**Background**

A recycling plant sorts plastic items from a conveyor by hand. The work is dull, dirty and hard to staff. We want a floor-mounted six-axis arm with a suction tool that picks items off the belt and drops them into chutes around it. Sites will later fit other tools to the same arm.

**Goals**

- Reach 1,420 mm from the base's turning axis to the wrist centre.
- Carry 10 kg on the face of the tool flange. The suction tool must lift items of up to 0.5 kg.
- Turn at 180°/s or more on the first three axes and 360°/s or more on the wrist axes.
- Turn through at least 300° at the base.
- Return to a taught point within ±0.2 mm.
- Hold its pose when power fails, and know its position after a year without power.
- Stop mechanically if one of the first three axes runs past its range at full speed.
- Lead the lines of other tools inside the forearm and wrist, through at least 350 mm².
- Show people nearby that it is live.

**Constraints**

- Volume is 1,000 a year.
- It stands on a steel floor plate with four M16 studs on a 250 mm square. The base with its sockets, unplugged, fits a floor space of 350 by 500 mm.
- It weighs no more than 160 kg and is hoisted in one piece.
- The tool face is ISO 9409-1-63-4-M6 with a 40 mm bore.
- The controller is a separate cabinet that supplies 200 V servo power, 24 V and 5 V. Its two cables end in size 16 B connectors.
- Compressed air comes at 6 bar in 4 mm tube.
- The hall is indoors and dusty. Dust must be kept from plugs, belts and gears.

# The design

**What the reach costs the shoulder**

The worst static case is the arm stretched out level with 10 kg on the flange. I first try the shoulder axis directly over the base axis. The load then hangs 1.42 + 0.10 = 1.52 m out and takes 10 × 9.81 × 1.52 = 149 N m before any link is counted. Moving the shoulder 150 mm forward shortens that lever to 1.37 m, or 134 N m, and shortens the links too. I take the offset.

The lower arm is 600 mm. The forearm runs 640 mm to the wrist centre on an axis 200 mm above the elbow, so the reach is 150 + 600 + √(640² + 200²) = 1,420 mm. An in-line elbow would be slimmer, but the roll axis would run into the elbow motor, and I need that axis hollow. The two housings alone need 68 + 84 = 152 mm between axes. The wiring takes the rest.

I estimate the links beyond the shoulder at 278 N m, so the total is 412 N m. A 1.2 kW motor gives 3.8 × 141 × 0.8 = 429 N m through a 160 mm cycloidal reducer rated at 412. That leaves no static reserve. Lifting from this pose draws on the 1,029 N m peak.

The other axes are easier:

- **J1** carries no weight moment. Stretched out, I estimate its inertia at 55 kg m². The peak of 3.8 × 3 × 117.5 × 0.8 = 1,072 N m brings it to 210°/s in about 0.2 s.
- **J3** needs 76 N m for the payload and about as much again for the links. It has 2.4 × 126 × 0.8 = 242 N m.
- **J4** and **J5** see at most 10 × 9.81 × 0.10 = 10 N m from a payload centred on the flange, plus a little for the wrist itself. They have 34 and 24 N m.
- **J6** has 10 N m by estimate. Holding 10 kg 100 mm off its axis takes 9.8 N m, so the drive's torque has to be measured.

The reducers at J1 to J5 are bought with their main bearings inside, so each output needs a pilot, a ring of screws and one dowel. J6 runs on a crossed roller bearing of 60 × 90 × 13.

The lower arm is a hollow A356 casting with 7 mm walls. Where it is slimmest, 84 high by 62 wide, the static moment is about 300 N m on a section modulus of about 36,000 mm³, or 8 MPa. At J2's peak of 1,029 N m it is 29 MPa at most. Fatigue at the arm's windows still has to be worked out. From the elbow outward all structural castings are A356 too, because the shoulder pays for every kilogram. Base and turret load no lifting axis, so they are cast iron.

**Lines through a turning forearm**

A motor in the wrist for J6 would be the shortest drive. It is 114 mm long, though, and would sit where the tool's lines have to pass. I put both wrist motors across the rear of the forearm instead. J5 takes a 6 mm belt to a flat strain wave unit of 80 to 1. J6 takes a 9 mm belt to a shaft through that unit, then mitre gears, then a 16-tooth pinion on a hollow gear of 101 teeth. That is 72/19 × 101/16 = 23.9 to 1. The pinion runs in an eccentric sleeve, turned at assembly until the mesh has no play. J5 also turns this train, which moves J6 by 16/101 of J5's angle, and the controller has to take that out.

J4's unit is hollow. A plastic guide tube stands still inside it, 1 mm clear of the steel tube that turns. Tool lines run through its hollow and on through a corrugated conduit to the flange. The wrist motors' harness lies in a flute on its underside, then winds two and a half turns round a drum. J4's ±190° only opens and closes this coil. Wound tight, its radius falls from 37 mm to 37 × 2.5/3.03 = 31 mm, and the 8 mm bundle still clears the drum's hub of 22 mm radius. A straight lead would take all of that as twist.

The main harness rises through a 42 mm bore at J1 and loops outside the castings past J2 and J3 in a sealed sleeve. Divisible glands close round it, so it can be finished and tested on the bench.

The suction hose stays outside, from an ejector on the elbow to the tool. The cup's lip encloses 24.4 mm, so 0.6 bar of vacuum holds 468 mm² × 0.06 N/mm² = 28 N. A 0.5 kg item weighs 5 N. At full reach, with the cup 61 mm off the flange's axis and turned outward, J1's fastest start gives it 3.67/0.2 × 1.48 = 27 m/s², or 14 N sideways. With a friction coefficient of 0.5 the cup holds only 0.5 × (28 − 5) = 11.5 N, and the item could fly off. While the cup holds an item, the controller therefore has to keep the cup's acceleration to 10 m/s² in any direction, the pull of turning included. That is 5 N on the item, less than half of what the cup holds when it points down. With the cup level, the weight adds to that, 10 N against 14 N. At full reach with the cup down, this limit keeps J1 to √(10/1.48) = 2.60 rad/s, or 149°/s, and J2, with the cup 1.36 m from its axis, to √(10/1.36) = 2.71 rad/s, or 155°/s. J5 swings the cup at 0.28 m, as J4 does when the cup points square to the forearm, so both are kept to √(10/0.28) = 5.98 rad/s, or 342°/s. All this costs cycle time.

**Stopping an arm that runs away**

At 210°/s (3.67 rad/s) the stretched arm holds ½ × 55 × 3.67² = 370 J about J1. A rigid stop would pass that into the castings. I use a 20 mm steel pin that bends and is then replaced. At a yield of 750 MPa its plastic moment is 750 × 20³/6 = 1,000 N m, so it takes up 370 J in 0.37 rad, about 21°. J2 meets urethane buffers 50 mm long, and J3 a urethane ring on a dowel. J5 has a cast tongue.

All six motors have spring-applied brakes and absolute encoders. A 4 Ah cell in the base feeds the encoders 6 × 30 µA, which lasts 4/0.00018 = 22,000 hours.

**Making and building a thousand**

At this volume sand casting suits the six large pieces. Five of them are hollow behind smaller openings, which a die-casting tool with steel cores could not release. They get draft, and windows or mouths in which the cores can lie. The sheet-metal pieces are laser-cut, and folded where needed. The five plastic covers are moulded in ABS, because their shapes repay a tool. The belt, plug and rear covers squeeze foam from 2 to 1.4 mm, and their screw wells set that squeeze. The spur gears are hobbed from 16MnCr5 and case-hardened, with teeth thin enough to bear the distortion. At J1 and J4 the reducer divides the resulting play.

Assembly runs from the floor up. The J1 reducer goes to the turret and the turret onto the base, screwed from below. Then come the shoulder drives and lower arm, the elbow, the forearm and the wrist. The J4 screws are driven through the forearm's mouth and holes in its bulkhead, which the conduit's cuff later closes. Belts, harnesses and covers follow, and the tool is last. In service, grease enters at nipples, and the cell is changed from outside under a screw cap. Two M12 eyes under the shoulder cover take the hoist.

**Against the brief**

- Reach: met, 1,420 mm.
- Payload of 10 kg: not shown, and to be tested. With its centre on the flange face, the estimate takes all of J2's 412 N m. With the centre 50 mm beyond the face, I estimate 9.6 kg at full level reach, which is a miss. The links have to become lighter or J2's reducer larger.
- Items of 0.5 kg: lifting is met by calculation. Leakage on dirty plastic is to be tested, and so is how fast a held item may swing.
- Speed: geared for 210, 420 and 600°/s, to be tested. J4 and J5 need 70 × 80 = 5,600 rpm from their motors, which are ordered for 6,000. J2 needs 35 × 141 = 4,935 rpm, and the shoulder motors are ordered for 5,000. Missed while an item is held: at full reach with the cup down, J1 is kept to 149°/s and J2 to 155°/s, below the 180, and J4 and J5 are kept to 342°/s, below the 360. A cup with a stronger hold has to be sized for the full speeds.
- Base turn: met, 340°.
- Repeatability: to be tested. No encoder sits on an output.
- Holding at power failure: brakes on all axes, to be tested.
- Position memory: met by calculation, 2.5 years.
- Mechanical stops: missed on J2 as it stands, and to be tested on all three axes. J1's pin is sized for the arm's own energy, with the drive cut off. A full-speed overrun crushes a J2 buffer, and the arm's lug must then be checked for cracks, as a cracked lug may not stop the next overrun. Before the arm is released, the crushed buffer's force has to be worked out from its measured curve, and the lug, the arm's wall under it and the turret's boss sized for that force. The model still lacks this stronger lug. J3's ring, dowel and lug need the same sum.
- Passage: met in the fixed parts, with about 420 mm² at the lips over the guide tube's ends. In the conduit, bent to J5's limits, it is to be tested. The suction tool's adapter closes the flange bore while it is fitted.
- Live signal: met by a beacon on the elbow, provided that the controller lights it whenever servo power is on.
- Floor space: met, 300 by 425 mm over the sockets' levers.
- Mass: estimated at 131 kg. Adding up the links gives about 143 kg. Both are within 160, to be weighed. Hoisting on the two eyes is to be tested, once the centre of mass in the transport pose is worked out.
- Studs, tool face, connectors and air: met, with four M16 on a 250 mm square, four M6 on a 63 mm circle round a 40 mm bore, two size 16 B sockets and a 4 mm push-in inlet.
- Dust: gaskets and lip seals are in place, to be tested.

Some weak spots stay open. J4 and J6 have no hard stop and rely on the controller, whose limits have to be proved. If J5 overruns by more than 1.4° with the cup toward the forearm, the tool strikes before the stop does, so the tongue has to be enlarged. The harness twists hard at J1. The conduit bends tightly at J5's limits, and the suction hose comes taut when two wrist axes are near theirs. All three are wearing parts, and programs should keep out of those corners. Their life has to be tested, and the hose lengthened.

design.py (build123d, millimetres) builds the pieces and their assembly, and ends with product, the parts list, where each made piece names the folder of its shop programs. Its other words: bodies: what moves as one, the first standing still; joins: how the copies of a body hold; joints: a tree, each at 0 in the pose drawn; couples: gears, screws, belts and cables; cables: drawn only; order: each copy with the way it comes from, and how far; show: about six seconds of the product at work; stands: false if it is held, hung or bolted down; mounted: what a wall, door or bench holds; yearly: how many are made in a year; spec: the ratings, loads, sizes and flows of such a product; drives: what moves each axis; tools: tool points with their payload; harnesses: wires and cables with their ends, holds and runs, cut to length. Part 1 of 5:

FILE: design.py
"""Six-axis through-arm robot of 1,420 mm reach, with a suction tool for sorting.

Each link has its own frame: x forward or along the link, y to the robot's left, z up.
"""
import math
from collections import defaultdict
from dataclasses import dataclass
from functools import cache

from build123d import *


YEARLY = 1000
PAYLOAD_KG = 10

# Axes
J2_OUT, J2_UP = 150, 450
ARM_LENGTH = 600
ELBOW_OFFSET = 200
FORE_LENGTH = 640
WRIST_LENGTH = 100
POSE = {"J1": 12, "J2": -31, "J3": 31, "J4": 0, "J5": 90, "J6": -11}
# J3 counts against the lower arm; J5 has the travel that the conduit allows, and J6 what the lines of a tool bear.
LIMITS = {"J1": (-170, 170), "J2": (-90, 160), "J3": (-210, 90), "J4": (-190, 190), "J5": (-140, 140), "J6": (-270, 270)}

# General
DRAFT = 1.5
SHUT_OFF = 3  # lean of an edge along which the halves of a mould close on each other
STOCK = 3  # machining stock on castings
PRINT = 25  # length of a core print
SPOT = 2  # depth of a spot face
LEAD = 0.5  # lead-in chamfer
PLAY = 0.04  # off the diameter of a pilot
HUB_PLAY = 0.08  # more in the bore for a cycloidal reducer's output, so that its pilot and the dowel go in together
TIGHT = 0.07  # onto the diameter of a press fit
PLASTIC_TIGHT = 0.2  # the same for a plastic bush or cap
RUBBER_TIGHT = 0.3  # the same for a seal, plug or grommet
BEARING_FIT = 0.01  # off a journal for a push fit; onto it, or off a seat, for a light press
DOWEL_FIT = 0.02  # off the hole in which a dowel is pressed
SHIM = 0.5  # nominal; each shim is chosen at assembly
PITCH = {3: 0.5, 4: 0.7, 5: 0.8, 6: 1, 8: 1.25, 10: 1.5, 12: 1.75, 16: 2, 25: 1.5, 32: 1.5}
CLEAR = {3: 3.4, 4: 4.5, 5: 5.5, 6: 6.6, 8: 9, 10: 11, 12: 12.5, 16: 18}
HEAD = {3: 5.5, 4: 7, 5: 8.5, 6: 10, 8: 13, 10: 16, 12: 18}  # ISO 4762
KEY = {3: 2.5, 4: 3, 5: 4, 6: 5, 8: 6, 10: 8, 12: 10}


@dataclass(frozen=True)
class Servo:
    """An AC servo motor with a standard square flange; windings, brake and encoder are plain bodies"""
    watts: int
    torque: float
    amps: float
    grams: int
    flange: int
    flange_t: int
    pilot: int
    circle: int
    screw: int
    shaft: int
    shaft_l: int
    key: int  # width of the shaft's key, DIN 6885
    lengths: tuple  # stator, brake, encoder
    sockets: tuple  # power and encoder socket, behind the flange
    socket_shift: int = 0
    sealed: bool = False  # angled round sockets, IP67, for a motor whose plugs lie in no closed room
    rpm: int = 6000  # top speed


SHOULDER_SERVO = Servo(1200, 3.8, 6.5, 5200, 100, 12, 95, 115, 8, 19, 40, 6, (112, 38, 28), (130, 163), 13, True, 5000)
ELBOW_SERVO = Servo(750, 2.4, 4.2, 3000, 80, 8, 70, 90, 6, 19, 35, 6, (84, 32, 26), (104, 127), 12)
ROLL_SERVO = Servo(200, 0.64, 1.5, 1300, 60, 8, 50, 70, 5, 14, 30, 5, (58, 32, 24), (24, 46))
WRIST_SERVO = Servo(150, 0.48, 1.2, 720, 40, 6, 30, 46, 4, 8, 25, 3, (66, 28, 20), (46, 74))
PILOT_H = 3
SOCKET_H = 10
ANGLED_SOCKET_H, ANGLED_SOCKET_L = 17, 20
KEY_RISE = {3: 1.2, 4: 1.5, 5: 2, 6: 2.5}
KEYWAY_RISE = {3: 1.4, 4: 1.8, 5: 2.3, 6: 2.8}
WASHER = {4: (4.3, 9, 0.8), 8: (8.4, 16, 1.6), 10: (10.5, 20, 2)}  # ISO 7089
DOWEL_L = {4: 10, 6: 12, 8: 20, 10: 24, 20: 70}


@dataclass(frozen=True)
class Cycloid:
    """A cycloidal reducer whose angular-contact bearings carry the joint; its discs and cranks are left out"""
    ratio: int
    torque: int
    grams: int
    case: int
    case_l: int
    spigot: int
    spigot_l: int
    case_circle: int
    case_screw: int
    grip: int
    output: int
    output_z: int
    output_circle: int
    output_screw: int
    motor_z: int
    servo: Servo


J2_REDUCER = Cycloid(141, 412, 6300, 160, 39, 130, 22, 146, 6, 32, 118, 46, 90, 10, -70, SHOULDER_SERVO)
J3_REDUCER = Cycloid(126, 245, 3800, 132, 35, 106, 20, 120, 5, 29, 94, 42, 72, 8, -62, ELBOW_SERVO)
CASE_SCREWS, OUTPUT_SCREWS = 12, 8
OUTPUT_PILOT = 4
O_CORD, O_GROOVE_W, O_GROOVE_DEPTH, O_FROM_END = 2, 2.7, 1.5, 5
FACE_RING, J1_FACE_RING, J4_FACE_RING = 54, 110, 58  # bore of the O-ring under each reducer's output
# Grease goes in within that ring, through the reducer, and out on the motor's side
GREASE_WAY, GREASE_CIRCLE, J1_GREASE_CIRCLE = 8, 40, 100
J1_INLET_ANGLE, J1_INLET_Z = -100, 165
MOTOR_CORD, MOTOR_GROOVE_W, MOTOR_GROOVE_DEPTH = 1.5, 2, 1.15  # O-ring round a motor's pilot

# Base
FOOT, FOOT_T, FOOT_R = 300, 22, 32
ANCHOR_SQUARE, ANCHOR_SEAT = 250, 20
ANCHOR_L, ANCHOR_DEPTH = 70, 20  # the M16 studs go this deep into the floor plate
DRUM_R, DRUM_TOP, DRUM_DRAFT, BASE_WALL = 145, 233, 3, 12
BASE_DECK, BASE_DECK_T = 176, 20
BOX_BACK, BOX_HALF, BOX_TOP, BOX_FLOOR = -225, 85, 150, 12  # connector box
BOX_WINDOW, WINDOW_R = (-63, 63, 26, 130), 8
# An overrun of J1 bends a steel pin, which takes up 370 J in about 21 degrees and is then replaced
J1_STOP_R, J1_STOP_SEAT, STOP_PIN_D, STOP_PIN_L, STOP_PIN_DEPTH, STOP_SLEEVE = 160, 190, 20, 120, 40, 26
STOP_BLOCK_X, STOP_BLOCK_Z, STOP_BLOCK_T, STOP_BLOCK_BAR, STOP_BLOCK_SCREWS, STOP_NOSE = 116, 250, 25, (20, 76), 52, 18
RATING_PLATE, RATING_PLATE_Z, RATING_PAD_Y = (64, 20, 0.5), 72, 144
PLATE_T, GASKET_T, GASKET_SQUEEZE = 4.76, 1, 0.2
PLATE_W, PLATE_H, PLATE_R, PLATE_Z = 158, 136, 6, 76
SOCKET_SPOTS = [(0, -31), (0, 35)]  # power and signal socket on the plate, 58 wide over their levers
SOCKET_CUTOUT, SOCKET_SCREWS = (82, 35), (103, 32)  # bulkhead housing, size 16 B
AIR_SPOT, PLATE_EARTH_SPOT = (-56, 2), (54, 2)

# J1 drive
J1_RATIO = 32.5
J1_CARRIER, J1_SPIGOT, J1_FLANGE, J1_FLANGE_T = 176, 182, 222, 22
J1_CARRIER_CIRCLE, J1_CASE_CIRCLE, J1_SPIGOT_L = 135, 204, 14
J1_INPUT, J1_INPUT_BORE, J1_INPUT_CIRCLE, J1_INPUT_TOP = 76, 52, 64, 264
J1_MODULE, J1_WHEEL_TEETH, J1_PINION_TEETH = 1.5, 94, 26
J1_WHEEL_Z, J1_WHEEL_W = 261, 14
J1_MOTOR_ANGLE, J1_MOTOR_SEAT = 100, 300
J1_TUBE, J1_TUBE_BORE, J1_TUBE_SEAT, J1_TUBE_TOP = 48, 42, 52, 294
J1_SEAL = (48, 62, 8)
J1_PLAY = 0.12  # off the diameter of its two large pilots

# Turret
DECK_R, DECK_Z, DECK_TOP, CHAMBER_TOP = 122, 236, 298, 279
WALL_Y, WALL_T, RIM_Y, WALL_TOP = -60, 10, 22, 492
J2_DRUM_R, J2_SEAT_Y = 85, -66
EYE_ANGLE, EYE_Y, EYE_SEAT_R = 60, -54, 87
# The robot is hoisted by two eyes under the shoulder cover, in the transport pose J1 0, J2 -55, J3 75, J5 0
HOIST_EYES = [(-73, 3), (22, 3)]
STOP_R, STOP_Y, STOP_BOSS_Y, OVERRUN = 110, -84, -106, 2  # the stops stand so many degrees past the limits
BUFFER_D, BUFFER_H, BUFFER_STUD = 40, 50, (8, 12)
TRUNK_TIE_Z, TURRET_GLAND = 425, (-55, 360)

# Shoulder cover
HOOD_T, HOOD_DRAFT, HOOD_EDGE = 3, 2, 19
HOOD_BACK, HOOD_FRONT, HOOD_LEFT, HOOD_BACK_LEFT, HOOD_KINK = -114, 252, 198, 167, 112
HOOD_FOOT, HOOD_TOP, HOOD_CROWN, HOOD_SLOPE = 290, 552, 95, 8
HOOD_RIM_Z, HOOD_RIM_SLOPE = 329, 12.5  # the rim over J1, rising forward
HOOD_RIGHT, HOOD_STEP = -44, (84, 0)
HOOD_POSTS, HOOD_POST_H = [(55, 13), (-44, 13)], 60
HOOD_BACK_SCREWS = [(13, 60), (13, 160)]
HOOD_SLEEVE = 11  # brass sleeves take the pull of its screws
PAD_T, PAD_GAP = 4, 3.4  # rubber washers behind the cover

# Lower arm: rows of (x, right y, left y, half width, corner radii)
ARM_ROWS = [(0, -167, -110, 79, 10, 10), (40, -169, -111, 73, 10, 10), (110, -175, -115, 56, 10, 10), (170, -181, -120, 47, 10, 10),
            (240, -187, -125, 42, 10, 10), (340, -180, -117, 42, 10, 10), (450, -167, -104, 43, 10, 10), (520, -158, -99, 49, 10, 10),
            (570, -154, -98, 61, 10, 10), (ARM_LENGTH, -153, -98, 66, 10, 10)]
ARM_WALL = 7
OVALS, OVAL_L, OVAL_W = (185, 335, 485), 44, 24
LUG_HALF, LUG_TIP = 18, -74
HUB_WEBS = (22, 20)  # under the screw heads at J2 and J3
DUCT_AT, DUCT_SLOPE, DUCT_PAD = (338, -182), 5, (232, 56)
DUCT_L, DUCT_W, DUCT_H, DUCT_SPAN, DUCT_T, DUCT_BEND = 168, 27, 26, 55, 1.21, 1.3
ARM_CLIPS = (-103, 103)

# Elbow housing
J3_DRUM_R, J3_SEAT_Y = 68, -58
ELBOW_BACK, ELBOW_LIP, BARREL_R = -10, 135, 84
NECK_RIGHT, NECK_LEFT, BULGE_LEFT = -56, 92, 122
J3_STOP_R, J3_BUFFER, ELBOW_GLAND_R = 92, (20, 50, 32), 136  # both lie in the sector that the lower arm never sweeps
ELBOW_ROOM_RIGHT, ELBOW_TIE = -45, (52, 88)
COVER_T, COVER_DRAFT = 2.5, 1
WELL_HOLE = 4.8  # ISO 273 coarse for M4, as a long cover's shrinkage scatters
COVER_GASKET_T, COVER_GASKET_GAP, WELL_R = 2, 1.4, 6.3  # foam under a cover's rim; its screw wells stand on the casting and set the squeeze
GUARD_BACK, GUARD_STEP, GUARD_FRONT, GUARD_LOW, GUARD_HIGH = -134, 48, 76, -64, 47
GUARD_DEEP, GUARD_SHALLOW = 154, 120
GUARD_EARS = [(-70, 56), (-70, -73), (20, -73)]
EAR_W, EAR_T = 18, 4
PLUG_COVER_H, PLUG_COVER_Z, PLUG_COVER_SCREWS = 54, 52, [(71, 67), (7, 117)]
BOOT_W, BOOT_L, BOOT_H, BOOT_R = 28, 47, 17, 4  # rubber boot round the J3 motor's sockets, which fills the cover's notch
BOOT_GRIP, BOOT_SQUEEZE = 0.75, 0.4  # a side, on the sockets and in the notch
REAR_COVER_H, REAR_COVER_SCREWS = 24, [(-30, 119), (68, 119), (104, 200), (2, 261)]
REAR_POD, REAR_POD_H = 71, 59  # encloses the J4 motor's brake and encoder
BEACON_X, BEACON_Z, BEACON_R = 16, 281, 26
VALVE_AT, VALVE_SIZE, VALVE_SCREWS = (30, 204), (62, 56, 36), [(-20, -16), (12, 20)]
VALVE_PORT = (-8, 0)
BRACKET_T, BRACKET_BEND, SHELF_W, SHELF_L = 3.42, 4, 32, 26
EJECTOR_AT, EJECTOR_SIZE = (10, 124, 256), (28, 52, 28)  # the middle of its sole, on the shelf of the valve bracket
SILENCER_Y, THROTTLE_Y = -13, 14
LAMP_GROMMET, LAMP_CLIP = (26, 168), (72, 200)

# J4 drive
J4_RATIO, J4_SEAT_X, J4_MOTOR_X = 50, 115, 50
J4_FLANGE, J4_FLANGE_T, J4_FLANGE_CIRCLE, J4_BODY, J4_DEPTH = 147, 11, 132, 115, 32.5
J4_OUTPUT, J4_OUTPUT_Z, J4_OUTPUT_CIRCLE = 97, 25, 72
J4_INPUT, J4_INPUT_Z, J4_INPUT_CIRCLE, J4_BORE = 54, -39.5, 45, 36
J4_OUTPUT_THREAD, J4_INPUT_THREAD = 7.5, 4.5
J4_MODULE, J4_WHEEL_TEETH, J4_PINION_TEETH, J4_WHEEL_X, J4_WHEEL_W = 1.5, 48, 30, 78, 12
J4_TUBE, J4_TUBE_BORE, J4_TUBE_SEAT, J4_TUBE_END = 35, 32, 56, 44
J4_SEAL = (35, 47, 7)
# The plastic guide tube stands still with the elbow, and J4 turns round it. Its hollow leads a tool's lines from behind the elbow
# to the conduit, and a flute in its underside carries the wrist harness through J4, clear of all that turns.
GUIDE_TUBE, GUIDE_TUBE_WALL, GUIDE_TUBE_ENDS, GUIDE_FLAT = 30, 1.5, (-42, 350), 2
FLUTE_W, FLUTE_DEPTH, FLUTE_LIP_R, FLUTE_PLUG_T = 9, 10, 2, 6
GUIDE_PLAY, GUIDE_END_PLAY, GUIDE_LIP, GUIDE_BUSH_D = 0.5, 0.5, 26, 36  # a lip covers each of its ends
GUIDE_PLATE, GUIDE_PLATE_T, GUIDE_PLATE_SCREWS = (40, 64), 4, (26, 50)  # centres the tube, and holds it by its flat

# Forearm: rows of (x, left y, left corner radius), and corners of its side as (x, half height, radius)
FORE_ROWS = [(146, 54, 44), (190, 65, 34), (250, 65, 32), (330, 61, 26), (405, 56, 24), (445, 14, 19), (485, -28, 14), (508, -44, 10),
             (535, -58, 6), (590, -58, 5), (FORE_LENGTH, -58, 5)]
FORE_SIDE = [(146, 59, 24), (245, 66, 500), (520, 43, 500), (FORE_LENGTH + 50, 53, 49.5)]
FORE_BACK, FORE_WALL_X, COLLAR_R = 137, 154, 77
FORE_RIGHT, FORE_WALL = -78, 5
MOUTH_X, BEAM_LEFT, BLADE_LEFT, NOSE_R = 405, -27, -61, 50
BULKHEAD, BULKHEAD_CORE = (335, 351), 44  # bored in line with J4 for the cuff
CUFF_SCREW_ANGLE, CUFF_POCKET = 2.5 * 360 / 16, 3  # two set screws, each square across a driver's hole, enter pockets in the cuff
FORE_CUFF_FLANGE, FORE_CUFF_SHOULDER, CUFF_GASKET_T, CUFF_GASKET_GAP = 90, 60, 3, 2  # they close the driver's holes to the J4 screws
J5_STOP_R, J5_STOP_NOSE, J5_STOP_Y = 84, 12, -52  # the beam runs out in a low tongue, which the cheek meets past either limit
BELT_COVER_H, BELT_COVER_SCREWS = 33, [(161, 0), (343, 25), (343, -25), (525, 5)]
CONDUIT, CUFF, CUFF_L = 47, 53, 20
CUFF_RIB, CUFF_FLANGE_T = 1.5, 3  # the rib enters a corrugation
WRIST_CUFF_FLANGE, WRIST_CUFF_CIRCLE, WRIST_CUFF_FLAT = 73, 64, 30  # the flat clears the J6 pinion's sleeve


@dataclass(frozen=True)
class Belt:
    teeth: int
    width: int
    pulleys: tuple  # teeth on the motor and on the driven shaft
    y: float


# Wrist drives
WRIST_MOTOR_Z = 36
BELT_PITCH, BELT_BACK, BELT_LAND, BELT_TOOTH = 3, 0.8, 0.38, 1.15  # 3GT
J5_BELT, J6_BELT = Belt(325, 6, (40, 40), -88), Belt(331, 9, (19, 72), -100.5)
WRIST_KEY_L = 8  # the 8 mm shafts take keys 3 wide, as those of servo motors do
MOTOR_PLATE, MOTOR_PLATE_SLOTS = (100, 40), 82
J5_RATIO, J5_FLOOR, J5_RIM, J5_FACE = 80, -70, -55, -52
J5_HOUSING, J5_HOUSING_CIRCLE, J5_OUTPUT, J5_OUTPUT_CIRCLE, J5_OUTPUT_BORE = 90, 80, 68, 56, 38
J5_BEARING, SHAFT_BEARING, J6_BEARING = (20, 32, 7), (8, 16, 5), (60, 90, 13)
JOURNAL, SHAFT_BEARING_SEAT = SHAFT_BEARING[0] - BEARING_FIT, SHAFT_BEARING[1] - BEARING_FIT
J5_SEAL, CROSS_SEAL = (20, 28, 4), (8, 12, 3)
J5_OUTER_BEARING_Y, SEAL_PLATE_T = -93, 4  # the J5 pulley runs between two bearings, the outer one in a bridge
SEAL_PLATE_PILOT = 0.85  # it ends 0.15 short of the inner bearing, so that the plate always seats on the forearm
BRIDGE_D, BRIDGE_BORE, BRIDGE_WINDOW, BRIDGE_FOOT, BRIDGE_FOOT_T, BRIDGE_CIRCLE = 52, 44, 42, 68, 5, 60
CARRIER_COLLAR, CARRIER_COLLAR_T = 44, 1
MITRE_TEETH, MITRE_MODULE, MITRE_TOE, MITRE_BACK, MITRE_HUB, MITRE_SCREW_Z = 20, 1.25, 9.5, 19, 18, 15.8
MITRE_FACE, MITRE_ROOM = 0.3, 14  # face width as a share of the cone, and radius of the gears' room
J6_MODULE, J6_WHEEL_TEETH, J6_PINION_TEETH = 0.7, 101, 16
J6_GEAR_X, J6_BEARING_X = 58.5, 67
# The J6 pinion runs in an eccentric sleeve, which is turned until the mesh has no play and then locked.
ECCENTRIC_D, ECCENTRIC_THROW, PINION_SPAN = 19, 0.2, 28

# Wrist body, flange and tool
HUB_LEFT, CHEEK_EDGE, RING_R, RING_TOP, RING_SHOULDER, RING_END = -24, 9, 58, 45, 49, 80
SCREW_CAP_D, SCREW_CAP_T = 8, 2.5  # flush caps close the screw holes in the cheek
RETAINER_T, RETAINER_CIRCLE, J6_SEAL = 5.5, 103, (70, 78, 5)
BEARING_NIP = 0.2  # the outer ring stands proud of its seat, so that the retainer clamps it
RETAINER_PILOT, RETAINER_PILOT_L = 95, 2  # centres the retainer's lip seal on the flange
J6_INNER_SEAL = (45, 52, 4)  # closes the J6 gear room toward the conduit
FLANGE_D, FLANGE_T, FLANGE_CIRCLE = 94, 14, 51
TOOL_CIRCLE, TOOL_SCREW, TOOL_PIN, FLANGE_BORE, FLANGE_SPIGOT, FLANGE_SPIGOT_L = 63, 6, 6, 40, 80, 6  # ISO 9409-1-63-4-M6
ADAPTER_D, ADAPTER_T, ADAPTER_SPIGOT_L, ADAPTER_POST, TOOL_DROP = 76, 5, 4, 20, 50  # the flange hides the adapter
TOOL_T, TOOL_W, TOOL_TAIL, TOOL_REACH, TOOL_TIP_R = 6.35, 14, 44, 61, 10.5
TOOL_BAR_SCREWS = [(-5.5, 0), (5.5, 0)]
STEM_D, STEM_TOP, STEM_L, STEM_THREAD = 12, 128, 120, 48
HOSE_ELBOW_TURN, HOSE_ELBOW_DIP = -145, 45  # the hose leaves toward the J6 axis and away from the wrist, so that no turn of J5 and J6 kinks it

# Harness
TRUNK_D, ARM_SLEEVE_D, WRIST_LEAD_D, LAMP_CABLE_D = 18, 14, 8, 4
GLAND_THREAD, GLAND_FLATS, GLAND_SEAT = 32, 36, 43  # the finished harness goes through these holes with its plugs on
GUIDE_TIES = (30, 242)  # the wrist harness is tied into the flute on both sides of J4
COIL_R, COIL_END, COIL_START, COIL_TURNS = 37, 318, -30, 2.5  # then it winds round a drum, and J4 only opens and closes this coil
COIL_HUB, COIL_CHEEK, COIL_CHEEK_X, COIL_CHEEK_T, COIL_SCREW_X = 44, 100, 292, 3, 312  # the cheek keeps the coil from the motors' plugs
COIL_SLOT, COIL_SLOT_R, COIL_TIE_R = (11, 34), 28, 39
CLIP_W, CLIP_T, CLIP_LEG, SADDLE_H = 12, 2, 1.6, 5
TRAY = [(-205, 2, 6), (-162, 2, 6), (-162, -59, 8), (-90, -59, 8), (-90, 59, 8), (-205, 59, 8)]
TRAY_T, TRAY_SCREWS = 7.94, [(-195, 12), (-151, -46)]
DRIVER_HOLE = 10  # over each screw of the tray
BATTERY_BOARD, BATTERY_BOARD_AT, BASE_TIE_X = (56, 40), (-172, 38), -100
BATTERY_AT, EARTH_BLOCK_AT = (-186, -50), (-117, -44)  # the base's earth screw is driven through the battery's hole
TOOTHED_WASHER, LUG_T = (5.3, 10, 0.6), 1
IO_BOARD, IO_BOARD_AT = (34, 56), (-42, 200)
BOARD_T, BOARD_MARGIN, BOARD_POST = 1.6, 4, 8

J1_CENTRES = J1_MODULE * (J1_WHEEL_TEETH + J1_PINION_TEETH) / 2
J4_CENTRES = J4_MODULE * (J4_WHEEL_TEETH + J4_PINION_TEETH) / 2
J6_CENTRES = J6_MODULE * (J6_WHEEL_TEETH + J6_PINION_TEETH) / 2
J2_MOTOR_Y = J2_SEAT_Y - J2_REDUCER.motor_z
J3_MOTOR_Y = J3_SEAT_Y - J3_REDUCER.motor_z


# ---------------------------------------------------------------- sketches and drafted bodies


def level(z, x=0, y=0, way=1):
    """A plane that looks up (or down); its sketch axes are x and y."""
    return Plane((x, y, z), (1, 0, 0), (0, 0, way))


def side(y, x=0, z=0, way=-1):
    """A plane that looks to the robot's right (or left); looking right, its sketch axes are x and z."""
    return Plane((x, y, z), (1, 0, 0), (0, way, 0))


def front(x, y=0, z=0, way=1):
    """A plane that looks forward (or back); looking forward, its sketch axes are y and z."""
    return Plane((x, y, z), (0, 1, 0), (way, 0, 0))


def polar(radius, angle):
    return radius * math.cos(math.radians(angle)), radius * math.sin(math.radians(angle))


def ring(circle, count, start=0):
    return [polar(circle / 2, start + 360 * k / count) for k in range(count)]


def grid(across, along):
    return [(u * across / 2, v * along / 2) for u, v in ((1, 1), (-1, 1), (-1, -1), (1, -1))]


def oblong(u0, u1, v0, v1, radius=0):
    return [(u0, v0, radius), (u1, v0, radius), (u1, v1, radius), (u0, v1, radius)]


def outline(corners, inset=0):
    """A circle of that radius, or a polygon of (u, v, corner radius), anticlockwise; moved inward by inset."""
    if not isinstance(corners, list):
        return Wire.make_circle(corners - inset)
    bends = []
    for before, here, after in zip(corners[-1:] + corners[:-1], corners, corners[1:] + corners[:1]):
        point = Vector(here[:2])
        come, go = (point - Vector(before[:2])).normalized(), (Vector(after[:2]) - point).normalized()
        turn = math.atan2(come.cross(go).Z, come.dot(go))
        inward = Vector(0, 0, 1).cross(come + go).normalized()
        point += inward * inset / math.cos(turn / 2)
        radius = max(here[2] - math.copysign(1, turn) * inset, 0.5) if here[2] else 0
        leg = radius * math.tan(abs(turn) / 2)
        bends.append((point - come * leg, point + inward * math.copysign(radius / math.cos(turn / 2) - radius, turn), point + go * leg, radius))
    edges = []
    for (start, middle, end, radius), following in zip(bends, bends[1:] + bends[:1]):
        if radius:
            edges.append(Edge.make_three_point_arc(start, middle, end))
        if (following[0] - end).length > 1e-6:
            edges.append(Edge.make_line(end, following[0]))
    return Wire(edges)


def prism(corners, plane, height, inset=0):
    return Solid.extrude(plane * Face(outline(corners, inset)), plane.z_dir * height)


def tub(corners, plane, height, edge=0, inset=0, draft=DRAFT, roof=None):
    """An extrusion that narrows by its draft, ends flat or within the solid roof, and has its far edge rounded."""
    way = plane.z_dir * math.copysign(1, height)
    solid = prism(corners, plane, height, inset)
    solid = solid.draft([f for f in solid.faces() if abs(f.normal_at().dot(way)) < 0.5], Plane(plane.origin, z_dir=way), draft)
    if roof:
        solid = (solid & roof).solid()
    far = [e for f in solid.faces() if f.normal_at().dot(way) > 0.6 for e in f.edges()]
    return solid.fillet(edge, [e for e in far if far.count(e) == 1]) if edge else solid


def spun(profile, plane=Plane.XY):
    """A half section of (radius, height) or (radius, height, corner radius), revolved about the plane's normal."""
    return plane * Solid.revolve(Plane.XZ * Face(outline([(*p, 0)[:3] for p in profile])), 360, Axis.Z)


def wedge(plane, low, high, reach=400):
    """The slab from low to high over the plane, thinning by the draft to both sides of the plane's x axis."""
    fall = reach * math.tan(math.radians(DRAFT))
    section = [(0, low, 0), (reach, low + fall, 0), (reach, high - fall, 0), (0, high, 0), (-reach, high - fall, 0), (-reach, low + fall, 0)]
    return plane * prism(section, front(-reach), 2 * reach)


def even(rows, count):
    """Rows at even steps, on curves that pass through the given ones and never overshoot them."""
    steps = [math.hypot(b[0] - a[0], max(abs(v - u) for u, v in zip(a[1:4], b[1:4]))) for a, b in zip(rows, rows[1:])]
    rates = [[(v - u) / h for u, v in zip(a, b)] for a, b, h in zip(rows, rows[1:], steps)]
    slopes = [rates[0], *([2 * p * q / (p + q) if p * q > 0 else 0 for p, q in zip(a, b)] for a, b in zip(rates, rates[1:])), rates[-1]]
    out = []
    for i in range(count):
        s, k = i * sum(steps) / (count - 1), 0
        while k < len(steps) - 1 and s > steps[k]:
            s, k = s - steps[k], k + 1
        t, h = s / steps[k], steps[k]
        out.append([(1 + 2 * t) * (1 - t) ** 2 * a + t * (1 - t) ** 2 * h * p + t * t * (3 - 2 * t) * b + t * t * (t - 1) * h * q
                    for a, b, p, q in zip(rows[k], rows[k + 1], slopes[k], slopes[k + 1])])
    return out


def limb(rows, count=24):
    """A smooth body along x through rows of (x, right y, left y, half height, right and left corner radius), drafted from z = 0."""
    sections = []
    for x, right, left, half, r0, r1 in even(rows, count):
        lean = half * math.tan(math.radians(DRAFT + 0.5))
        corners = [(left, 0, 0), (left - lean, half, r1), (right + lean, half, r0), (right, 0, 0), (right + lean, -half, r0), (left - lean, -half, r1)]
        sections.append(front(x) * outline(corners))
    return Solid.make_loft(sections)


def barrel(row, way):
    """Rows that close a limb round the joint's axis at this row, from the tip inward."""
    x, right, left, half, r0, r1 = row
    rows = []
    for angle in (7, 14, 22, 32, 44, 58, 74):
        along, high = polar(half, angle)
        narrow = r0 - math.sqrt(r0 ** 2 - max(r0 - half + along, 0) ** 2)
        rows.append((x + way * along, right + narrow, left - narrow, high, min(r0, 0.7 * high), min(r1, 0.7 * high)))
    return rows


def both_ways(corners, plane, half, edge=0):
    """A boss that is drafted to both sides of a parting plane."""
    return [tub(corners, plane, half, edge), tub(corners, plane, -half, edge)]


def radial(centre, axis, way, radius):
    """A plane that looks outward from a drum."""
    return Plane(Vector(centre) + Vector(way) * radius, axis, way)


def turned(profile, mode=Mode.ADD):
    """Revolves a half section about z."""
    revolve(Plane.XZ * Face(outline([(*p, 0)[:3] for p in profile])), Axis.Z, mode=mode)


def extruded(corners, low, high, mode=Mode.ADD):
    """Extrudes an outline from z = low to high."""
    extrude(level(low) * Face(outline(corners)), high - low, dir=(0, 0, 1), mode=mode)


def blend(builder, radius, first, *others):
    """Adds a body to a casting, with a fillet along the seam."""
    add(first.fuse(*others) if others else first)
    fillet(builder.edges(Select.NEW), radius)


def sleeve(bore, outside, low, high):
    return [(bore / 2, low), (outside / 2, low), (outside / 2, high), (bore / 2, high)]


def centred(width, height, radius=0):
    return oblong(-width / 2, width / 2, -height / 2, height / 2, radius)


def hexagon(flats):
    return [(*p, 0) for p in ring(flats / math.cos(math.pi / 6), 6)]


# ---------------------------------------------------------------- machined features
# Each lies on a plane that looks out of the metal. Places are in the link's own coordinates, whichever way the plane looks.


def handed(plane):
    return 1 if sum(plane.y_dir) > 0 else -1


@dataclass
class Flat:
    """A machined face: all that stands over the plane, within the outline, is cut away."""
    plane: Plane
    shape: object
    height: float = 2 * STOCK + 2

    def corners(self):
        return [(u, -v, r) for u, v, r in self.shape[::-1]] if isinstance(self.shape, list) and handed(self.plane) < 0 else self.shape

    def solids(self):
        return [prism(self.corners(), self.plane, self.height)]


@dataclass
class Bore:
    """A round seat with a flat floor and a lead-in."""
    plane: Plane
    d: float
    depth: float
    lead: float = LEAD

    def solids(self):
        r = self.d / 2
        mouth = [(r, -self.lead), (r + self.lead, 0)] if self.lead else [(r, 0)]
        return [spun([(0, -self.depth), (r, -self.depth), *mouth, (0, 0)], self.plane)]


@dataclass
class Holes:
    """A pattern of drilled, tapped or reamed holes; sink is a spot face or counterbore (diameter, height) over the plane."""
    plane: Plane
    points: list
    d: float
    depth: float
    kind: str = "drill"
    sink: tuple = None
    fine: float = None
    way: float = 0  # the drill goes on this deep
    point: float = 140
    countersink: float = 0

    @property
    def pitch(self):
        return self.fine or PITCH[self.d]

    @property
    def core(self):
        return round(self.d - self.pitch + 0.01, 1) if self.kind == "tap" else round(self.d - (0.2 if self.d < 13 else 0.5) * (self.kind == "ream"), 1)

    @property
    def drilled(self):
        return self.way or self.depth + (2 * self.pitch if self.kind == "tap" else self.kind == "ream")

    def places(self):
        return [self.plane.location * Pos(u, v * handed(self.plane)) for u, v in self.points]

    def solids(self):
        r, core = self.d / 2, (self.core if self.drilled > self.depth else self.d) / 2
        profile = [(0, -self.drilled - core / math.tan(math.radians(self.point / 2))), (core, -self.drilled)]
        if core < r:
            profile += [(core, -self.depth), (r, -self.depth)]
        profile += [(r, r - self.countersink / 2), (self.countersink / 2, 0)] if self.countersink else [(r, 0)]
        profile += [(self.sink[0] / 2, 0), (self.sink[0] / 2, self.sink[1]), (0, self.sink[1])] if self.sink else [(0, 0)]
        hole = spun(profile)
        return [place * hole for place in self.places()]


def tapped(plane, points, d, depth, sink=None, way=0):
    return Holes(plane, points, d, depth, "tap", sink, way=way)


def floor_of(bore):
    return bore.plane.offset(-bore.depth)


def face_ring_recess(plane, bore=FACE_RING):
    return Bore(plane, bore + 2 * O_CORD, O_GROOVE_DEPTH, 0)


def motor_seat(plane, servo, depth):
    """The recess of the motor's O-ring, and the bore of its pilot."""
    recess = Bore(plane, servo.pilot + 2 * MOTOR_GROOVE_W, MOTOR_GROOVE_DEPTH, 0)
    return recess, Bore(floor_of(recess), servo.pilot, depth - recess.depth, 0.3)


def grease_port(plane, way):
    return Holes(plane, MIDDLE, 6, 9, "tap", way=way)


def gland_thread(plane, at):
    return Holes(plane, [at], GLAND_THREAD, 13, "tap", (GLAND_SEAT, SPOT + 1), point=180)


def dowel_holes(plane, points, d, depth=0):
    return Holes(plane, points, d - DOWEL_FIT, depth or DOWEL_L[d] / 2, "ream")


def zero_hole(centre, axis, way, radius):
    """Each joint has one in both of its links. A gauge with two pins enters the pair only at 0 degrees, where the encoder is set."""
    return Holes(radial(centre, axis, way, radius + 1), MIDDLE, 4, 7, "ream", way=7, point=118)


def machine(*features):
    if features:
        add([solid for feature in features for solid in feature.solids()], mode=Mode.SUBTRACT)


def clip_screw(bundle):
    """From the middle of a P-clip's loop to its screw."""
    return bundle / 2 + 8


def clip_height(bundle):
    return bundle / 2 + CLIP_T


MIDDLE = [(0, 0)]
TRUNK_H = SADDLE_H + TRUNK_D / 2


# ---------------------------------------------------------------- base

PLATE_SCREWS = grid(PLATE_W - 16, PLATE_H - 20) + [(u * (PLATE_W / 2 - 8), 0) for u in (1, -1)]
BASE_SOLE = Flat(level(0, way=-1), oblong(BOX_BACK - 12, FOOT / 2 + 2, -FOOT / 2 - 2, FOOT / 2 + 2), STOCK + 1)
BASE_RIM = Flat(level(DRUM_TOP), DRUM_R, STOCK)
BASE_RING_RECESS = face_ring_recess(level(BASE_DECK), J1_FACE_RING)
BASE_TUBE_SEAT = Bore(floor_of(BASE_RING_RECESS), J1_TUBE_SEAT, 14.5)
BASE_TUBE_WAY = Bore(floor_of(BASE_TUBE_SEAT), J1_TUBE_BORE + 4, 8, 0)
BASE_CARRIER_HOLES = Holes(level(BASE_DECK - BASE_DECK_T, way=-1), ring(J1_CARRIER_CIRCLE, 9), CLEAR[10], BASE_DECK_T + 1, sink=(20, STOCK))
BASE_PILOT_FACE = Flat(level(BASE_DECK + OUTPUT_PILOT), J1_SPIGOT / 2 + 6, STOCK + 1)
BASE_PILOT = Bore(BASE_PILOT_FACE.plane, J1_CARRIER + HUB_PLAY, OUTPUT_PILOT)
BASE_ANCHOR_HOLES = Holes(level(ANCHOR_SEAT), grid(ANCHOR_SQUARE, ANCHOR_SQUARE), CLEAR[16], ANCHOR_SEAT + 0.5, sink=(32, STOCK))
BASE_BACK = Flat(front(BOX_BACK, way=-1), oblong(-BOX_HALF - 2, BOX_HALF + 2, -5, BOX_TOP + 2))
BASE_PLATE_THREADS = tapped(front(BOX_BACK, 0, PLATE_Z, -1), PLATE_SCREWS, 5, 10)
BASE_TRAY_THREADS = tapped(BASE_SOLE.plane, TRAY_SCREWS, 5, BOX_FLOOR + 2)
BASE_DRIVER_HOLES = Holes(level(BOX_TOP), TRAY_SCREWS, DRIVER_HOLE, BASE_WALL + 1)
BASE_EARTH_THREAD = tapped(BASE_SOLE.plane, [BATTERY_AT], 5, BOX_FLOOR + 2)
BASE_BATTERY_THREAD = tapped(level(BOX_TOP - SPOT), [BATTERY_AT], 25, BASE_WALL + 1, (32, SPOT + 1))
BASE_FLOOR_DOWELS = Holes(BASE_SOLE.plane, [(ANCHOR_SQUARE / 2, 85), (-85, ANCHOR_SQUARE / 2)], 12, 14, "ream")  # for pins in the floor plate
BASE_CARRIER_DOWEL = dowel_holes(level(BASE_DECK), [(-J1_CARRIER_CIRCLE / 2, 0)], 10)
BASE_STOP_HOLE = Holes(level(J1_STOP_SEAT, -J1_STOP_R), MIDDLE, STOP_PIN_D, STOP_PIN_DEPTH, "ream", (30, SPOT + 1))
BASE_STOP_THREAD = tapped(front(-J1_STOP_R - 27, 0, J1_STOP_SEAT - STOP_PIN_DEPTH / 2, -1), MIDDLE, 8, 22)
BASE_ZERO = zero_hole((0, 0, 215), (0, 0, 1), (0, -1, 0), 134)
BASE_GREASE_INLET = Holes(radial((0, 0, J1_INLET_Z), (0, 0, 1), (*polar(1, J1_INLET_ANGLE), 0), 137), MIDDLE, 10, 10, "tap", fine=1, way=90, point=118)
BASE_GREASE_RISER = Holes(floor_of(BASE_RING_RECESS), [polar(J1_GREASE_CIRCLE / 2, J1_INLET_ANGLE)], 6, 8)
RATING_PLATE_SEAT = radial((0, RATING_PAD_Y - RATING_PLATE_Z * math.tan(math.radians(DRAFT)), RATING_PLATE_Z), (1, 0, 0), (0, *polar(1, DRAFT)), 0)


@cache
def base_casting():
    with BuildPart() as casting:
        add(tub(DRUM_R, level(-STOCK), DRUM_TOP + SPOT + STOCK, 8, draft=DRUM_DRAFT))
        blend(casting, 6, tub(oblong(BOX_BACK - 6, -60, -BOX_HALF, BOX_HALF, 10), level(-STOCK), BOX_TOP + STOCK, 4))
        blend(casting, 5, tub(centred(FOOT, FOOT, FOOT_R), level(-STOCK), FOOT_T + STOCK, 2))
        add(tub(oblong(-J1_STOP_R - 26, -95, -26, 26, 25), level(BOX_TOP - 10), J1_STOP_SEAT + SPOT - BOX_TOP + 10, 3))  # boss of the stop pin
        add(tub(oblong(-38, 38, 100, RATING_PAD_Y, 3), level(0), RATING_PLATE_Z + 16, 2))  # pad of the rating plate
        floor, wide = BASE_DECK + OUTPUT_PILOT + STOCK, J1_FLANGE / 2 + 5
        turned([(0, floor), (wide, floor, 8), (wide + 2, DRUM_TOP + 5), (0, DRUM_TOP + 5)], Mode.SUBTRACT)  # well for the reducer
    return casting.part


@cache
def base_cores():
    inside, roof = DRUM_R - BASE_WALL, BASE_DECK - BASE_DECK_T - 2
    with BuildPart() as core:
        turned([(0, -STOCK), (inside, -STOCK), (inside - 9, roof, 12), (0, roof)])
        extruded(oblong(-DRUM_R, BASE_TIE_X + 12, -DRUM_R, DRUM_R), -STOCK, BOX_FLOOR, Mode.SUBTRACT)  # shelf for the harness
        add(tub(oblong(BOX_BACK + 16, -80, BASE_WALL - BOX_HALF, BOX_HALF - BASE_WALL, 10), level(BOX_FLOOR), BOX_TOP - BASE_WALL - BOX_FLOOR, 5))
        add(prism(oblong(*BOX_WINDOW, WINDOW_R), front(BOX_BACK - 8), 30))
    return [core.part]


def make_base():
    with BuildPart() as base:
        add(base_casting())
        add(base_cores(), mode=Mode.SUBTRACT)
        machine(BASE_SOLE, BASE_TUBE_SEAT, BASE_TUBE_WAY, BASE_CARRIER_HOLES, BASE_TRAY_THREADS, BASE_DRIVER_HOLES)
        machine(BASE_PILOT_FACE, BASE_PILOT, BASE_RING_RECESS, BASE_ANCHOR_HOLES, BASE_BACK, BASE_PLATE_THREADS)
        machine(BASE_EARTH_THREAD, BASE_BATTERY_THREAD, BASE_FLOOR_DOWELS, BASE_CARRIER_DOWEL, BASE_STOP_HOLE, BASE_STOP_THREAD, BASE_ZERO)
        machine(BASE_RIM, BASE_GREASE_INLET, BASE_GREASE_RISER)
    return base.part


# ---------------------------------------------------------------- turret


def on_j2_drum(angle, y, radius):
    u, v = polar(1, angle)
    return radial((J2_OUT, y, J2_UP), (0, 1, 0), (u, 0, v), radius)


def buffer_foot(limit, way, radius):
    """A point under the foot of the buffer that the arm's lug meets past that limit of J2."""
    (x, z), (u, v) = polar(radius, 90 - limit - way * OVERRUN), polar(LUG_HALF + BUFFER_H, 90 - limit - way * (OVERRUN + 90))
    return J2_OUT + x + u, J2_UP + z + v


def buffer_seat(limit, way):
    """It leans with the draft of the boss."""
    (x, z), (u, v), (out, lean) = buffer_foot(limit, way, STOP_R), polar(1, 90 - limit - way * (OVERRUN - 90)), polar(1, DRAFT)
    back = (WALL_Y + WALL_T - STOP_Y) * lean / out
    return Plane((x - back * u, STOP_Y, z - back * v), (v, 0, -u), (out * u, -lean, out * v))


def hood_back_x(z):
    """The outside of the shoulder cover's back wall at that height."""
    return HOOD_BACK + (z - HOOD_FOOT) * math.tan(math.radians(HOOD_DRAFT))


J1_MOTOR_AT = polar(J1_CENTRES, J1_MOTOR_ANGLE)
HOOD_BACK_PLANE = Plane((HOOD_BACK, 0, HOOD_FOOT), (0, 1, 0), (-polar(1, HOOD_DRAFT)[0], 0, polar(1, HOOD_DRAFT)[1]))
UPRIGHT_BACK = HOOD_T + PAD_GAP - 0.3
UPRIGHT = [(hood_back_x(262) + UPRIGHT_BACK, 262, 10), (118, 262, 12), (222, 395, 20), (J2_OUT + 20, WALL_TOP, 20),
           (hood_back_x(WALL_TOP) + UPRIGHT_BACK, WALL_TOP, 18)]
TURRET_SOLE = Flat(level(DECK_Z, way=-1), DECK_R + 2, 2 * STOCK)
TURRET_PILOT = Bore(TURRET_SOLE.plane, J1_SPIGOT, J1_SPIGOT_L + 1)
TURRET_CASE_THREADS = tapped(TURRET_SOLE.plane, ring(J1_CASE_CIRCLE, 8, 22.5), 8, 15)
TURRET_ROOF = Flat(level(CHAMBER_TOP, way=-1), 76, STOCK)
TURRET_SEAL_SEAT = Bore(TURRET_ROOF.plane, J1_SEAL[1], J1_SEAL[2])
TURRET_TUBE_WAY = Bore(level(CHAMBER_TOP + J1_SEAL[2], way=-1), J1_TUBE + 4, 20, 0)
TURRET_MOTOR_PAD = Flat(level(J1_MOTOR_SEAT, *J1_MOTOR_AT), oblong(-66, 66, -51.5, 66, 10), 5)
TURRET_J1_RECESS, TURRET_J1_PILOT = motor_seat(TURRET_MOTOR_PAD.plane, SHOULDER_SERVO, PILOT_H + 0.5)
TURRET_PINION_POCKET = Bore(floor_of(TURRET_J1_PILOT), 48, 39, 0)
TURRET_J1_THREADS = tapped(TURRET_MOTOR_PAD.plane, ring(SHOULDER_SERVO.circle, 4, 45), 8, 15)
TURRET_POST_THREADS = tapped(level(HOOD_TOP - HOOD_T - HOOD_POST_H), HOOD_POSTS, 6, 14, (14, 4))
TURRET_J2_FACE = Flat(side(J2_SEAT_Y, J2_OUT, J2_UP), J2_DRUM_R + 1, STOCK + 1)
TURRET_J2_PILOT = Bore(TURRET_J2_FACE.plane, J2_REDUCER.spigot, J2_REDUCER.spigot_l + 1)
TURRET_J2_THREADS = tapped(TURRET_J2_FACE.plane, ring(J2_REDUCER.case_circle, CASE_SCREWS, 15), J2_REDUCER.case_screw, 15)
J2_ENDS = list(zip(LIMITS["J2"], (-1, 1)))
TURRET_STOP_THREADS = [tapped(buffer_seat(*end), MIDDLE, BUFFER_STUD[0], BUFFER_STUD[1] + 2) for end in J2_ENDS]
TURRET_GLAND_THREAD = gland_thread(side(WALL_Y + SPOT), TURRET_GLAND)
TURRET_MOTOR_FACE = Flat(side(J2_MOTOR_Y, J2_OUT, J2_UP, 1), 69, STOCK + 1)
TURRET_MOTOR_RECESS, TURRET_MOTOR_PILOT = motor_seat(TURRET_MOTOR_FACE.plane, SHOULDER_SERVO, 6)
TURRET_MOTOR_THREADS = tapped(TURRET_MOTOR_FACE.plane, ring(SHOULDER_SERVO.circle, 4, 45), 8, 15)
TURRET_BLOCK_SEAT = Flat(front(STOP_BLOCK_X, 0, STOP_BLOCK_Z), oblong(-50, 50, -26, 14, 10), DECK_R - STOP_BLOCK_X + 2)
TURRET_BLOCK_THREADS = tapped(TURRET_BLOCK_SEAT.plane, ring(STOP_BLOCK_SCREWS, 2), 12, 19)
TURRET_EYE_THREAD = tapped(on_j2_drum(EYE_ANGLE, EYE_Y, EYE_SEAT_R), MIDDLE, 8, 14.5, (21, 4))  # blind: it ends 4 short of the reducer's bore
TURRET_HOIST_THREADS = tapped(level(WALL_TOP - SPOT), HOIST_EYES, 12, 27, (31, SPOT + 1))
TURRET_SADDLE_THREAD = tapped(side(-TRUNK_H, way=1), [(clip_screw(TRUNK_D), TRUNK_TIE_Z)], 5, 10)
TURRET_ZEROS = [zero_hole((0, 0, 246), (0, 0, 1), (0, -1, 0), DECK_R), zero_hole((J2_OUT, -57, J2_UP), (0, 1, 0), (1, 0, 0), J2_DRUM_R - 1)]
TURRET_HOOD_THREADS = tapped(HOOD_BACK_PLANE.offset(-HOOD_T - PAD_GAP + 0.5), HOOD_BACK_SCREWS, 6, 14)
TURRET_GREASE = [grease_port(radial((0, 0, 268), (0, 0, 1), (*polar(1, -120), 0), DECK_R), 44), grease_port(on_j2_drum(130, -33, J2_DRUM_R), 25)]  # outlets

@cache
def turret_casting():
    (x, y), j2 = J1_MOTOR_AT, side(0, J2_OUT, J2_UP)
    with BuildPart() as casting:
        add([tub(UPRIGHT, side(0), -WALL_Y, 6), tub(UPRIGHT, side(0), -RIM_Y, 2)])
        blend(casting, 4, tub(J2_DRUM_R, j2, STOCK - J2_SEAT_Y), tub(J2_DRUM_R, j2, -RIM_Y - 2, 2))
        blend(casting, 3, prism(DECK_R, level(DECK_Z - 10), 90) & wedge(level(0), DECK_Z - 2 * STOCK, DECK_TOP))
        add(tub(oblong(x - 57, x + 57, 274, J1_MOTOR_SEAT + 5, 8), side(0), -y - 54, 3))  # pad of the J1 motor
        add(tub(oblong(70, EYE_SEAT_R + 3.5, -14, 14, 6), j2.rotated((0, -EYE_ANGLE, 0)), -J2_SEAT_Y))  # rib of the eye bolt
        rear, fore = ([(*buffer_foot(*end, STOP_R + reach), 3) for reach in (-25, 25)] for end in J2_ENDS)
        add(tub([*rear, (45, 315, 60), *fore[::-1]], side(WALL_Y + WALL_T), WALL_Y + WALL_T - STOP_BOSS_Y, 1))  # boss of the J2 buffers
    return casting.part


@cache
def turret_cores():
    back = UPRIGHT_BACK + WALL_T + 1
    with BuildPart() as chamber:
        low, wide = DECK_Z - 2 * STOCK - 2, J1_SPIGOT / 2 - STOCK
        turned([(0, low), (wide, low), (wide, 252, 4), (82, 258, 4), (82, CHAMBER_TOP - 2, 4), (0, CHAMBER_TOP - 2)])
    with BuildPart() as hollow:
        room = [(hood_back_x(306) + back, 306, 8), (118, 306, 10), (J2_OUT, 400, 10), (J2_OUT - 40, 478, 8), (hood_back_x(478) + back, 478, 10)]
        add(tub(room, side(RIM_Y + 2), RIM_Y + 2 - WALL_Y - WALL_T, 5, draft=1))
        add(prism(J2_DRUM_R - 1, side(40, J2_OUT, J2_UP), 100), mode=Mode.SUBTRACT)
        add(tub(oblong(-10, 30, TRUNK_TIE_Z - 9, TRUNK_TIE_Z + 9, 5), side(WALL_Y), WALL_Y + TRUNK_H, 2), mode=Mode.SUBTRACT)  # post for the harness
        for x, y in HOIST_EYES:
            add(tub(oblong(x - 13, x + 13, 468, WALL_TOP, 8), side(WALL_Y), WALL_Y - RIM_Y - 3), mode=Mode.SUBTRACT)  # rib under the eye
        add(spun([(0, -RIM_Y - 2), (75, -RIM_Y - 2), (74, -J2_MOTOR_Y - STOCK, 4), (44, -J2_MOTOR_Y - STOCK), (44, 22, 4), (62, 22, 4),
                  (62, STOCK - J2_SEAT_Y), (0, STOCK - J2_SEAT_Y)], side(0, J2_OUT, J2_UP)))
    return [chamber.part, hollow.part]


def make_turret():
    with BuildPart() as turret:
        add(turret_casting())
        add(turret_cores(), mode=Mode.SUBTRACT)
        machine(TURRET_SOLE, TURRET_PILOT, TURRET_CASE_THREADS, TURRET_ROOF, TURRET_SEAL_SEAT, TURRET_TUBE_WAY)
        machine(TURRET_MOTOR_PAD, TURRET_J1_RECESS, TURRET_J1_PILOT, TURRET_PINION_POCKET, TURRET_J1_THREADS, TURRET_POST_THREADS)
        machine(TURRET_J2_FACE, TURRET_J2_PILOT, TURRET_J2_THREADS, *TURRET_STOP_THREADS, TURRET_GLAND_THREAD)
        machine(TURRET_MOTOR_FACE, TURRET_MOTOR_RECESS, TURRET_MOTOR_PILOT, TURRET_MOTOR_THREADS, TURRET_BLOCK_SEAT, TURRET_BLOCK_THREADS)
        machine(TURRET_EYE_THREAD, TURRET_HOIST_THREADS, TURRET_SADDLE_THREAD, TURRET_HOOD_THREADS, *TURRET_GREASE, *TURRET_ZEROS)
    return turret.part


# ---------------------------------------------------------------- lower arm


def output_dowels(unit):
    """The pilot centres the hub, and a single dowel clocks it."""
    return ring(unit.output_circle, 1, 180 / OUTPUT_SCREWS)


HUBS = [(0, J2_SEAT_Y - J2_REDUCER.output_z, J2_REDUCER, HUB_WEBS[0]), (ARM_LENGTH, J3_SEAT_Y - J3_REDUCER.output_z, J3_REDUCER, HUB_WEBS[1])]
ARM_FACES = [Flat(side(y + OUTPUT_PILOT, x, way=1), unit.case / 2, STOCK + 2) for x, y, unit, web in HUBS]
ARM_PILOTS = [Bore(face.plane, hub[2].output + HUB_PLAY, OUTPUT_PILOT) for face, hub in zip(ARM_FACES, HUBS)]
ARM_RING_RECESSES = [face_ring_recess(floor_of(pilot)) for pilot in ARM_PILOTS]
ARM_HOLES = [Holes(side(y - web, x), ring(unit.output_circle, OUTPUT_SCREWS), CLEAR[unit.output_screw], web + 1, sink=(WASHER[unit.output_screw][1] + 2, 4))
             for x, y, unit, web in HUBS]
ARM_DOWELS = [dowel_holes(side(y, x, way=1), output_dowels(unit), unit.output_screw) for x, y, unit, web in HUBS]
ARM_GREASE_INLETS = [tapped(side(y - web, x), MIDDLE, 6, 9, (14, 4), web) for x, y, unit, web in HUBS]
ARM_ZEROS = [zero_hole((x, left - 16, 0), (0, 1, 0), (0, 0, way), half) for (x, right, left, half, *radii), way in ((ARM_ROWS[0], -1), (ARM_ROWS[-1], 1))]
J3_LUG_X = ARM_LENGTH - 80
DUCT_PLANE = Plane((*DUCT_AT, 0), (*polar(1, DUCT_SLOPE), 0), (*polar(1, DUCT_SLOPE - 90), 0))
DUCT_SCREWS = grid(DUCT_L - 24, DUCT_SPAN - 13)
ARM_DUCT_FACE = Flat(DUCT_PLANE, centred(DUCT_PAD[0] + 8, DUCT_PAD[1] + 8, 10), STOCK + 1)
ARM_DUCT_THREADS = tapped(DUCT_PLANE, DUCT_SCREWS, 4, 14)
ARM_CLIP_THREADS = tapped(DUCT_PLANE, [(u, clip_screw(ARM_SLEEVE_D)) for u in ARM_CLIPS], 5, 15)


@cache
def arm_casting():
    along, out = DUCT_PLANE.x_dir * DUCT_PAD[0] / 2, DUCT_PLANE.z_dir
    pad = [DUCT_PLANE.origin + corner for corner in (out * 2.5 - along, out * 2.5 + along, along - out * 9, -along - out * 9)]
    with BuildPart() as casting:
        add(limb(barrel(ARM_ROWS[0], -1) + ARM_ROWS + barrel(ARM_ROWS[-1], 1)[::-1], 56))
        blend(casting, 5, *both_ways(oblong(STOP_R - 16, STOP_R + 16, -125, LUG_TIP, 7), level(0), LUG_HALF, 4))  # stop lug of J2
        blend(casting, 3, *both_ways(oblong(J3_LUG_X - 10, J3_LUG_X + 10, -112, LUG_TIP, 5), level(0), LUG_HALF, 3))  # and of J3
        for x, y, unit, web in HUBS:
            boss = prism(unit.case / 2 - 7, side(y - 20, x), -40)
            add(boss & wedge(side(y, x), -OUTPUT_PILOT - STOCK - 1, 18))
        add(both_ways([(p.X, p.Y, 3) for p in pad], level(0), DUCT_PAD[1] / 2))  # pad of the cable cover
    return casting.part


@cache
def arm_cores():
    rows = [(78, -172, -113, 63, 10, 10), *ARM_ROWS[2:-2], (535, -156, -99, 52, 10, 10)]
    with BuildPart() as core:
        add(limb([(x, right + ARM_WALL, left - ARM_WALL, half - ARM_WALL, 5, 5) for x, right, left, half, *radii in rows], 16))
        add([prism(centred(OVAL_L, OVAL_W, OVAL_W / 2), side(-96, x), 44) for x in OVALS])
        for x0, x1, y in ((60, STOP_R + 32, -132), (J3_LUG_X - 10, ARM_LENGTH, -117)):
            add(prism(oblong(x0, x1, y, -60, 8), level(-80), 160), mode=Mode.SUBTRACT)  # thicker wall under a lug
    recesses = [spun([(0, 0), (unit.output / 2, 0, 4), (unit.output / 2 + 2, 38), (0, 38)], side(y - web - 2, x)) for x, y, unit, web in HUBS]
    return [core.part, *recesses]


def make_lower_arm():
    with BuildPart() as arm:
        add(arm_casting())
        add(arm_cores(), mode=Mode.SUBTRACT)
        machine(*ARM_FACES, *ARM_PILOTS, *ARM_RING_RECESSES, *ARM_HOLES, *ARM_DOWELS, *ARM_ZEROS, ARM_DUCT_FACE, ARM_DUCT_THREADS, ARM_CLIP_THREADS)
        machine(*ARM_GREASE_INLETS)
    return arm.part


# ---------------------------------------------------------------- elbow housing

RAW_BACK = ELBOW_BACK - 2 * STOCK
GUARD_SEAT = [(GUARD_BACK - 1, GUARD_LOW - 1, 32), (-90, GUARD_LOW - 1, 8), (-78, GUARD_LOW - 17, 8), (28, GUARD_LOW - 17, 8), (40, GUARD_LOW - 1, 8),
              (GUARD_FRONT + 1, GUARD_LOW - 1, 13), (GUARD_FRONT + 1, 64, 8), (-78, 64, 8), (-90, GUARD_HIGH + 1, 8), (GUARD_BACK - 1, GUARD_HIGH + 1, 40)]
REAR_OPENING = [(-36, 130, 10), (72, 130, 10), (95, 165, 10), (95, 236, 10), (24, 252, 20), (-40, 250, 16), (-62, 232, 10), (-62, 168, 10)]
SIDE_OPENING = oblong(18, 60, 78, 116, 10)
ELBOW_J3_FACE = Flat(side(J3_SEAT_Y), J3_DRUM_R, STOCK + 1)
ELBOW_J3_PILOT = Bore(ELBOW_J3_FACE.plane, J3_REDUCER.spigot, J3_REDUCER.spigot_l + 1)
ELBOW_J3_THREADS = tapped(ELBOW_J3_FACE.plane, ring(J3_REDUCER.case_circle, CASE_SCREWS, 15), J3_REDUCER.case_screw, 13)
J3_DEAD_ANGLE = 90 + sum(LIMITS["J3"]) / 2
ELBOW_GLAND = polar(ELBOW_GLAND_R, J3_DEAD_ANGLE)
ELBOW_GLAND_THREAD = gland_thread(side(NECK_RIGHT + SPOT), ELBOW_GLAND)
ELBOW_STOP_HOLE = Holes(side(NECK_RIGHT), [polar(J3_STOP_R, J3_DEAD_ANGLE)], J3_BUFFER[0] - DOWEL_FIT, 34, "ream")
ELBOW_SADDLE_THREAD = tapped(side(ELBOW_ROOM_RIGHT, *ELBOW_TIE, 1), [(0, clip_screw(TRUNK_D))], 5, 7.6, way=8.8)
ZERO_J4_WAY = (0, *polar(1, 40))
ELBOW_ZEROS = [zero_hole((0, -48, 0), (0, 1, 0), (-1, 0, 0), J3_DRUM_R - 1), zero_hole((128, 0, ELBOW_OFFSET), (1, 0, 0), ZERO_J4_WAY, BARREL_R - 3)]
ELBOW_MOTOR_FACE = Flat(side(J3_MOTOR_Y, way=1), [(-146, -92, 10), (90, -92, 10), (90, 31, 10), (59, 31, 0), (47, 48, 10), (-20, 48, 0), (-20, 74, 10),
                                                  (-146, 74, 10)], STOCK + 1)
ELBOW_MOTOR_RECESS, ELBOW_MOTOR_PILOT = motor_seat(ELBOW_MOTOR_FACE.plane, ELBOW_SERVO, 6)
ELBOW_MOTOR_THREADS = tapped(ELBOW_MOTOR_FACE.plane, ring(ELBOW_SERVO.circle, 4, 45), 6, 14)
ELBOW_GUARD_THREADS = tapped(ELBOW_MOTOR_FACE.plane, GUARD_EARS, 4, 12)
ELBOW_PLUG_FACE = Flat(side(NECK_LEFT, way=1), oblong(-26, 112, 24, 140, 10), STOCK + 1)
ELBOW_PLUG_THREADS = tapped(ELBOW_PLUG_FACE.plane, PLUG_COVER_SCREWS, 4, 12)
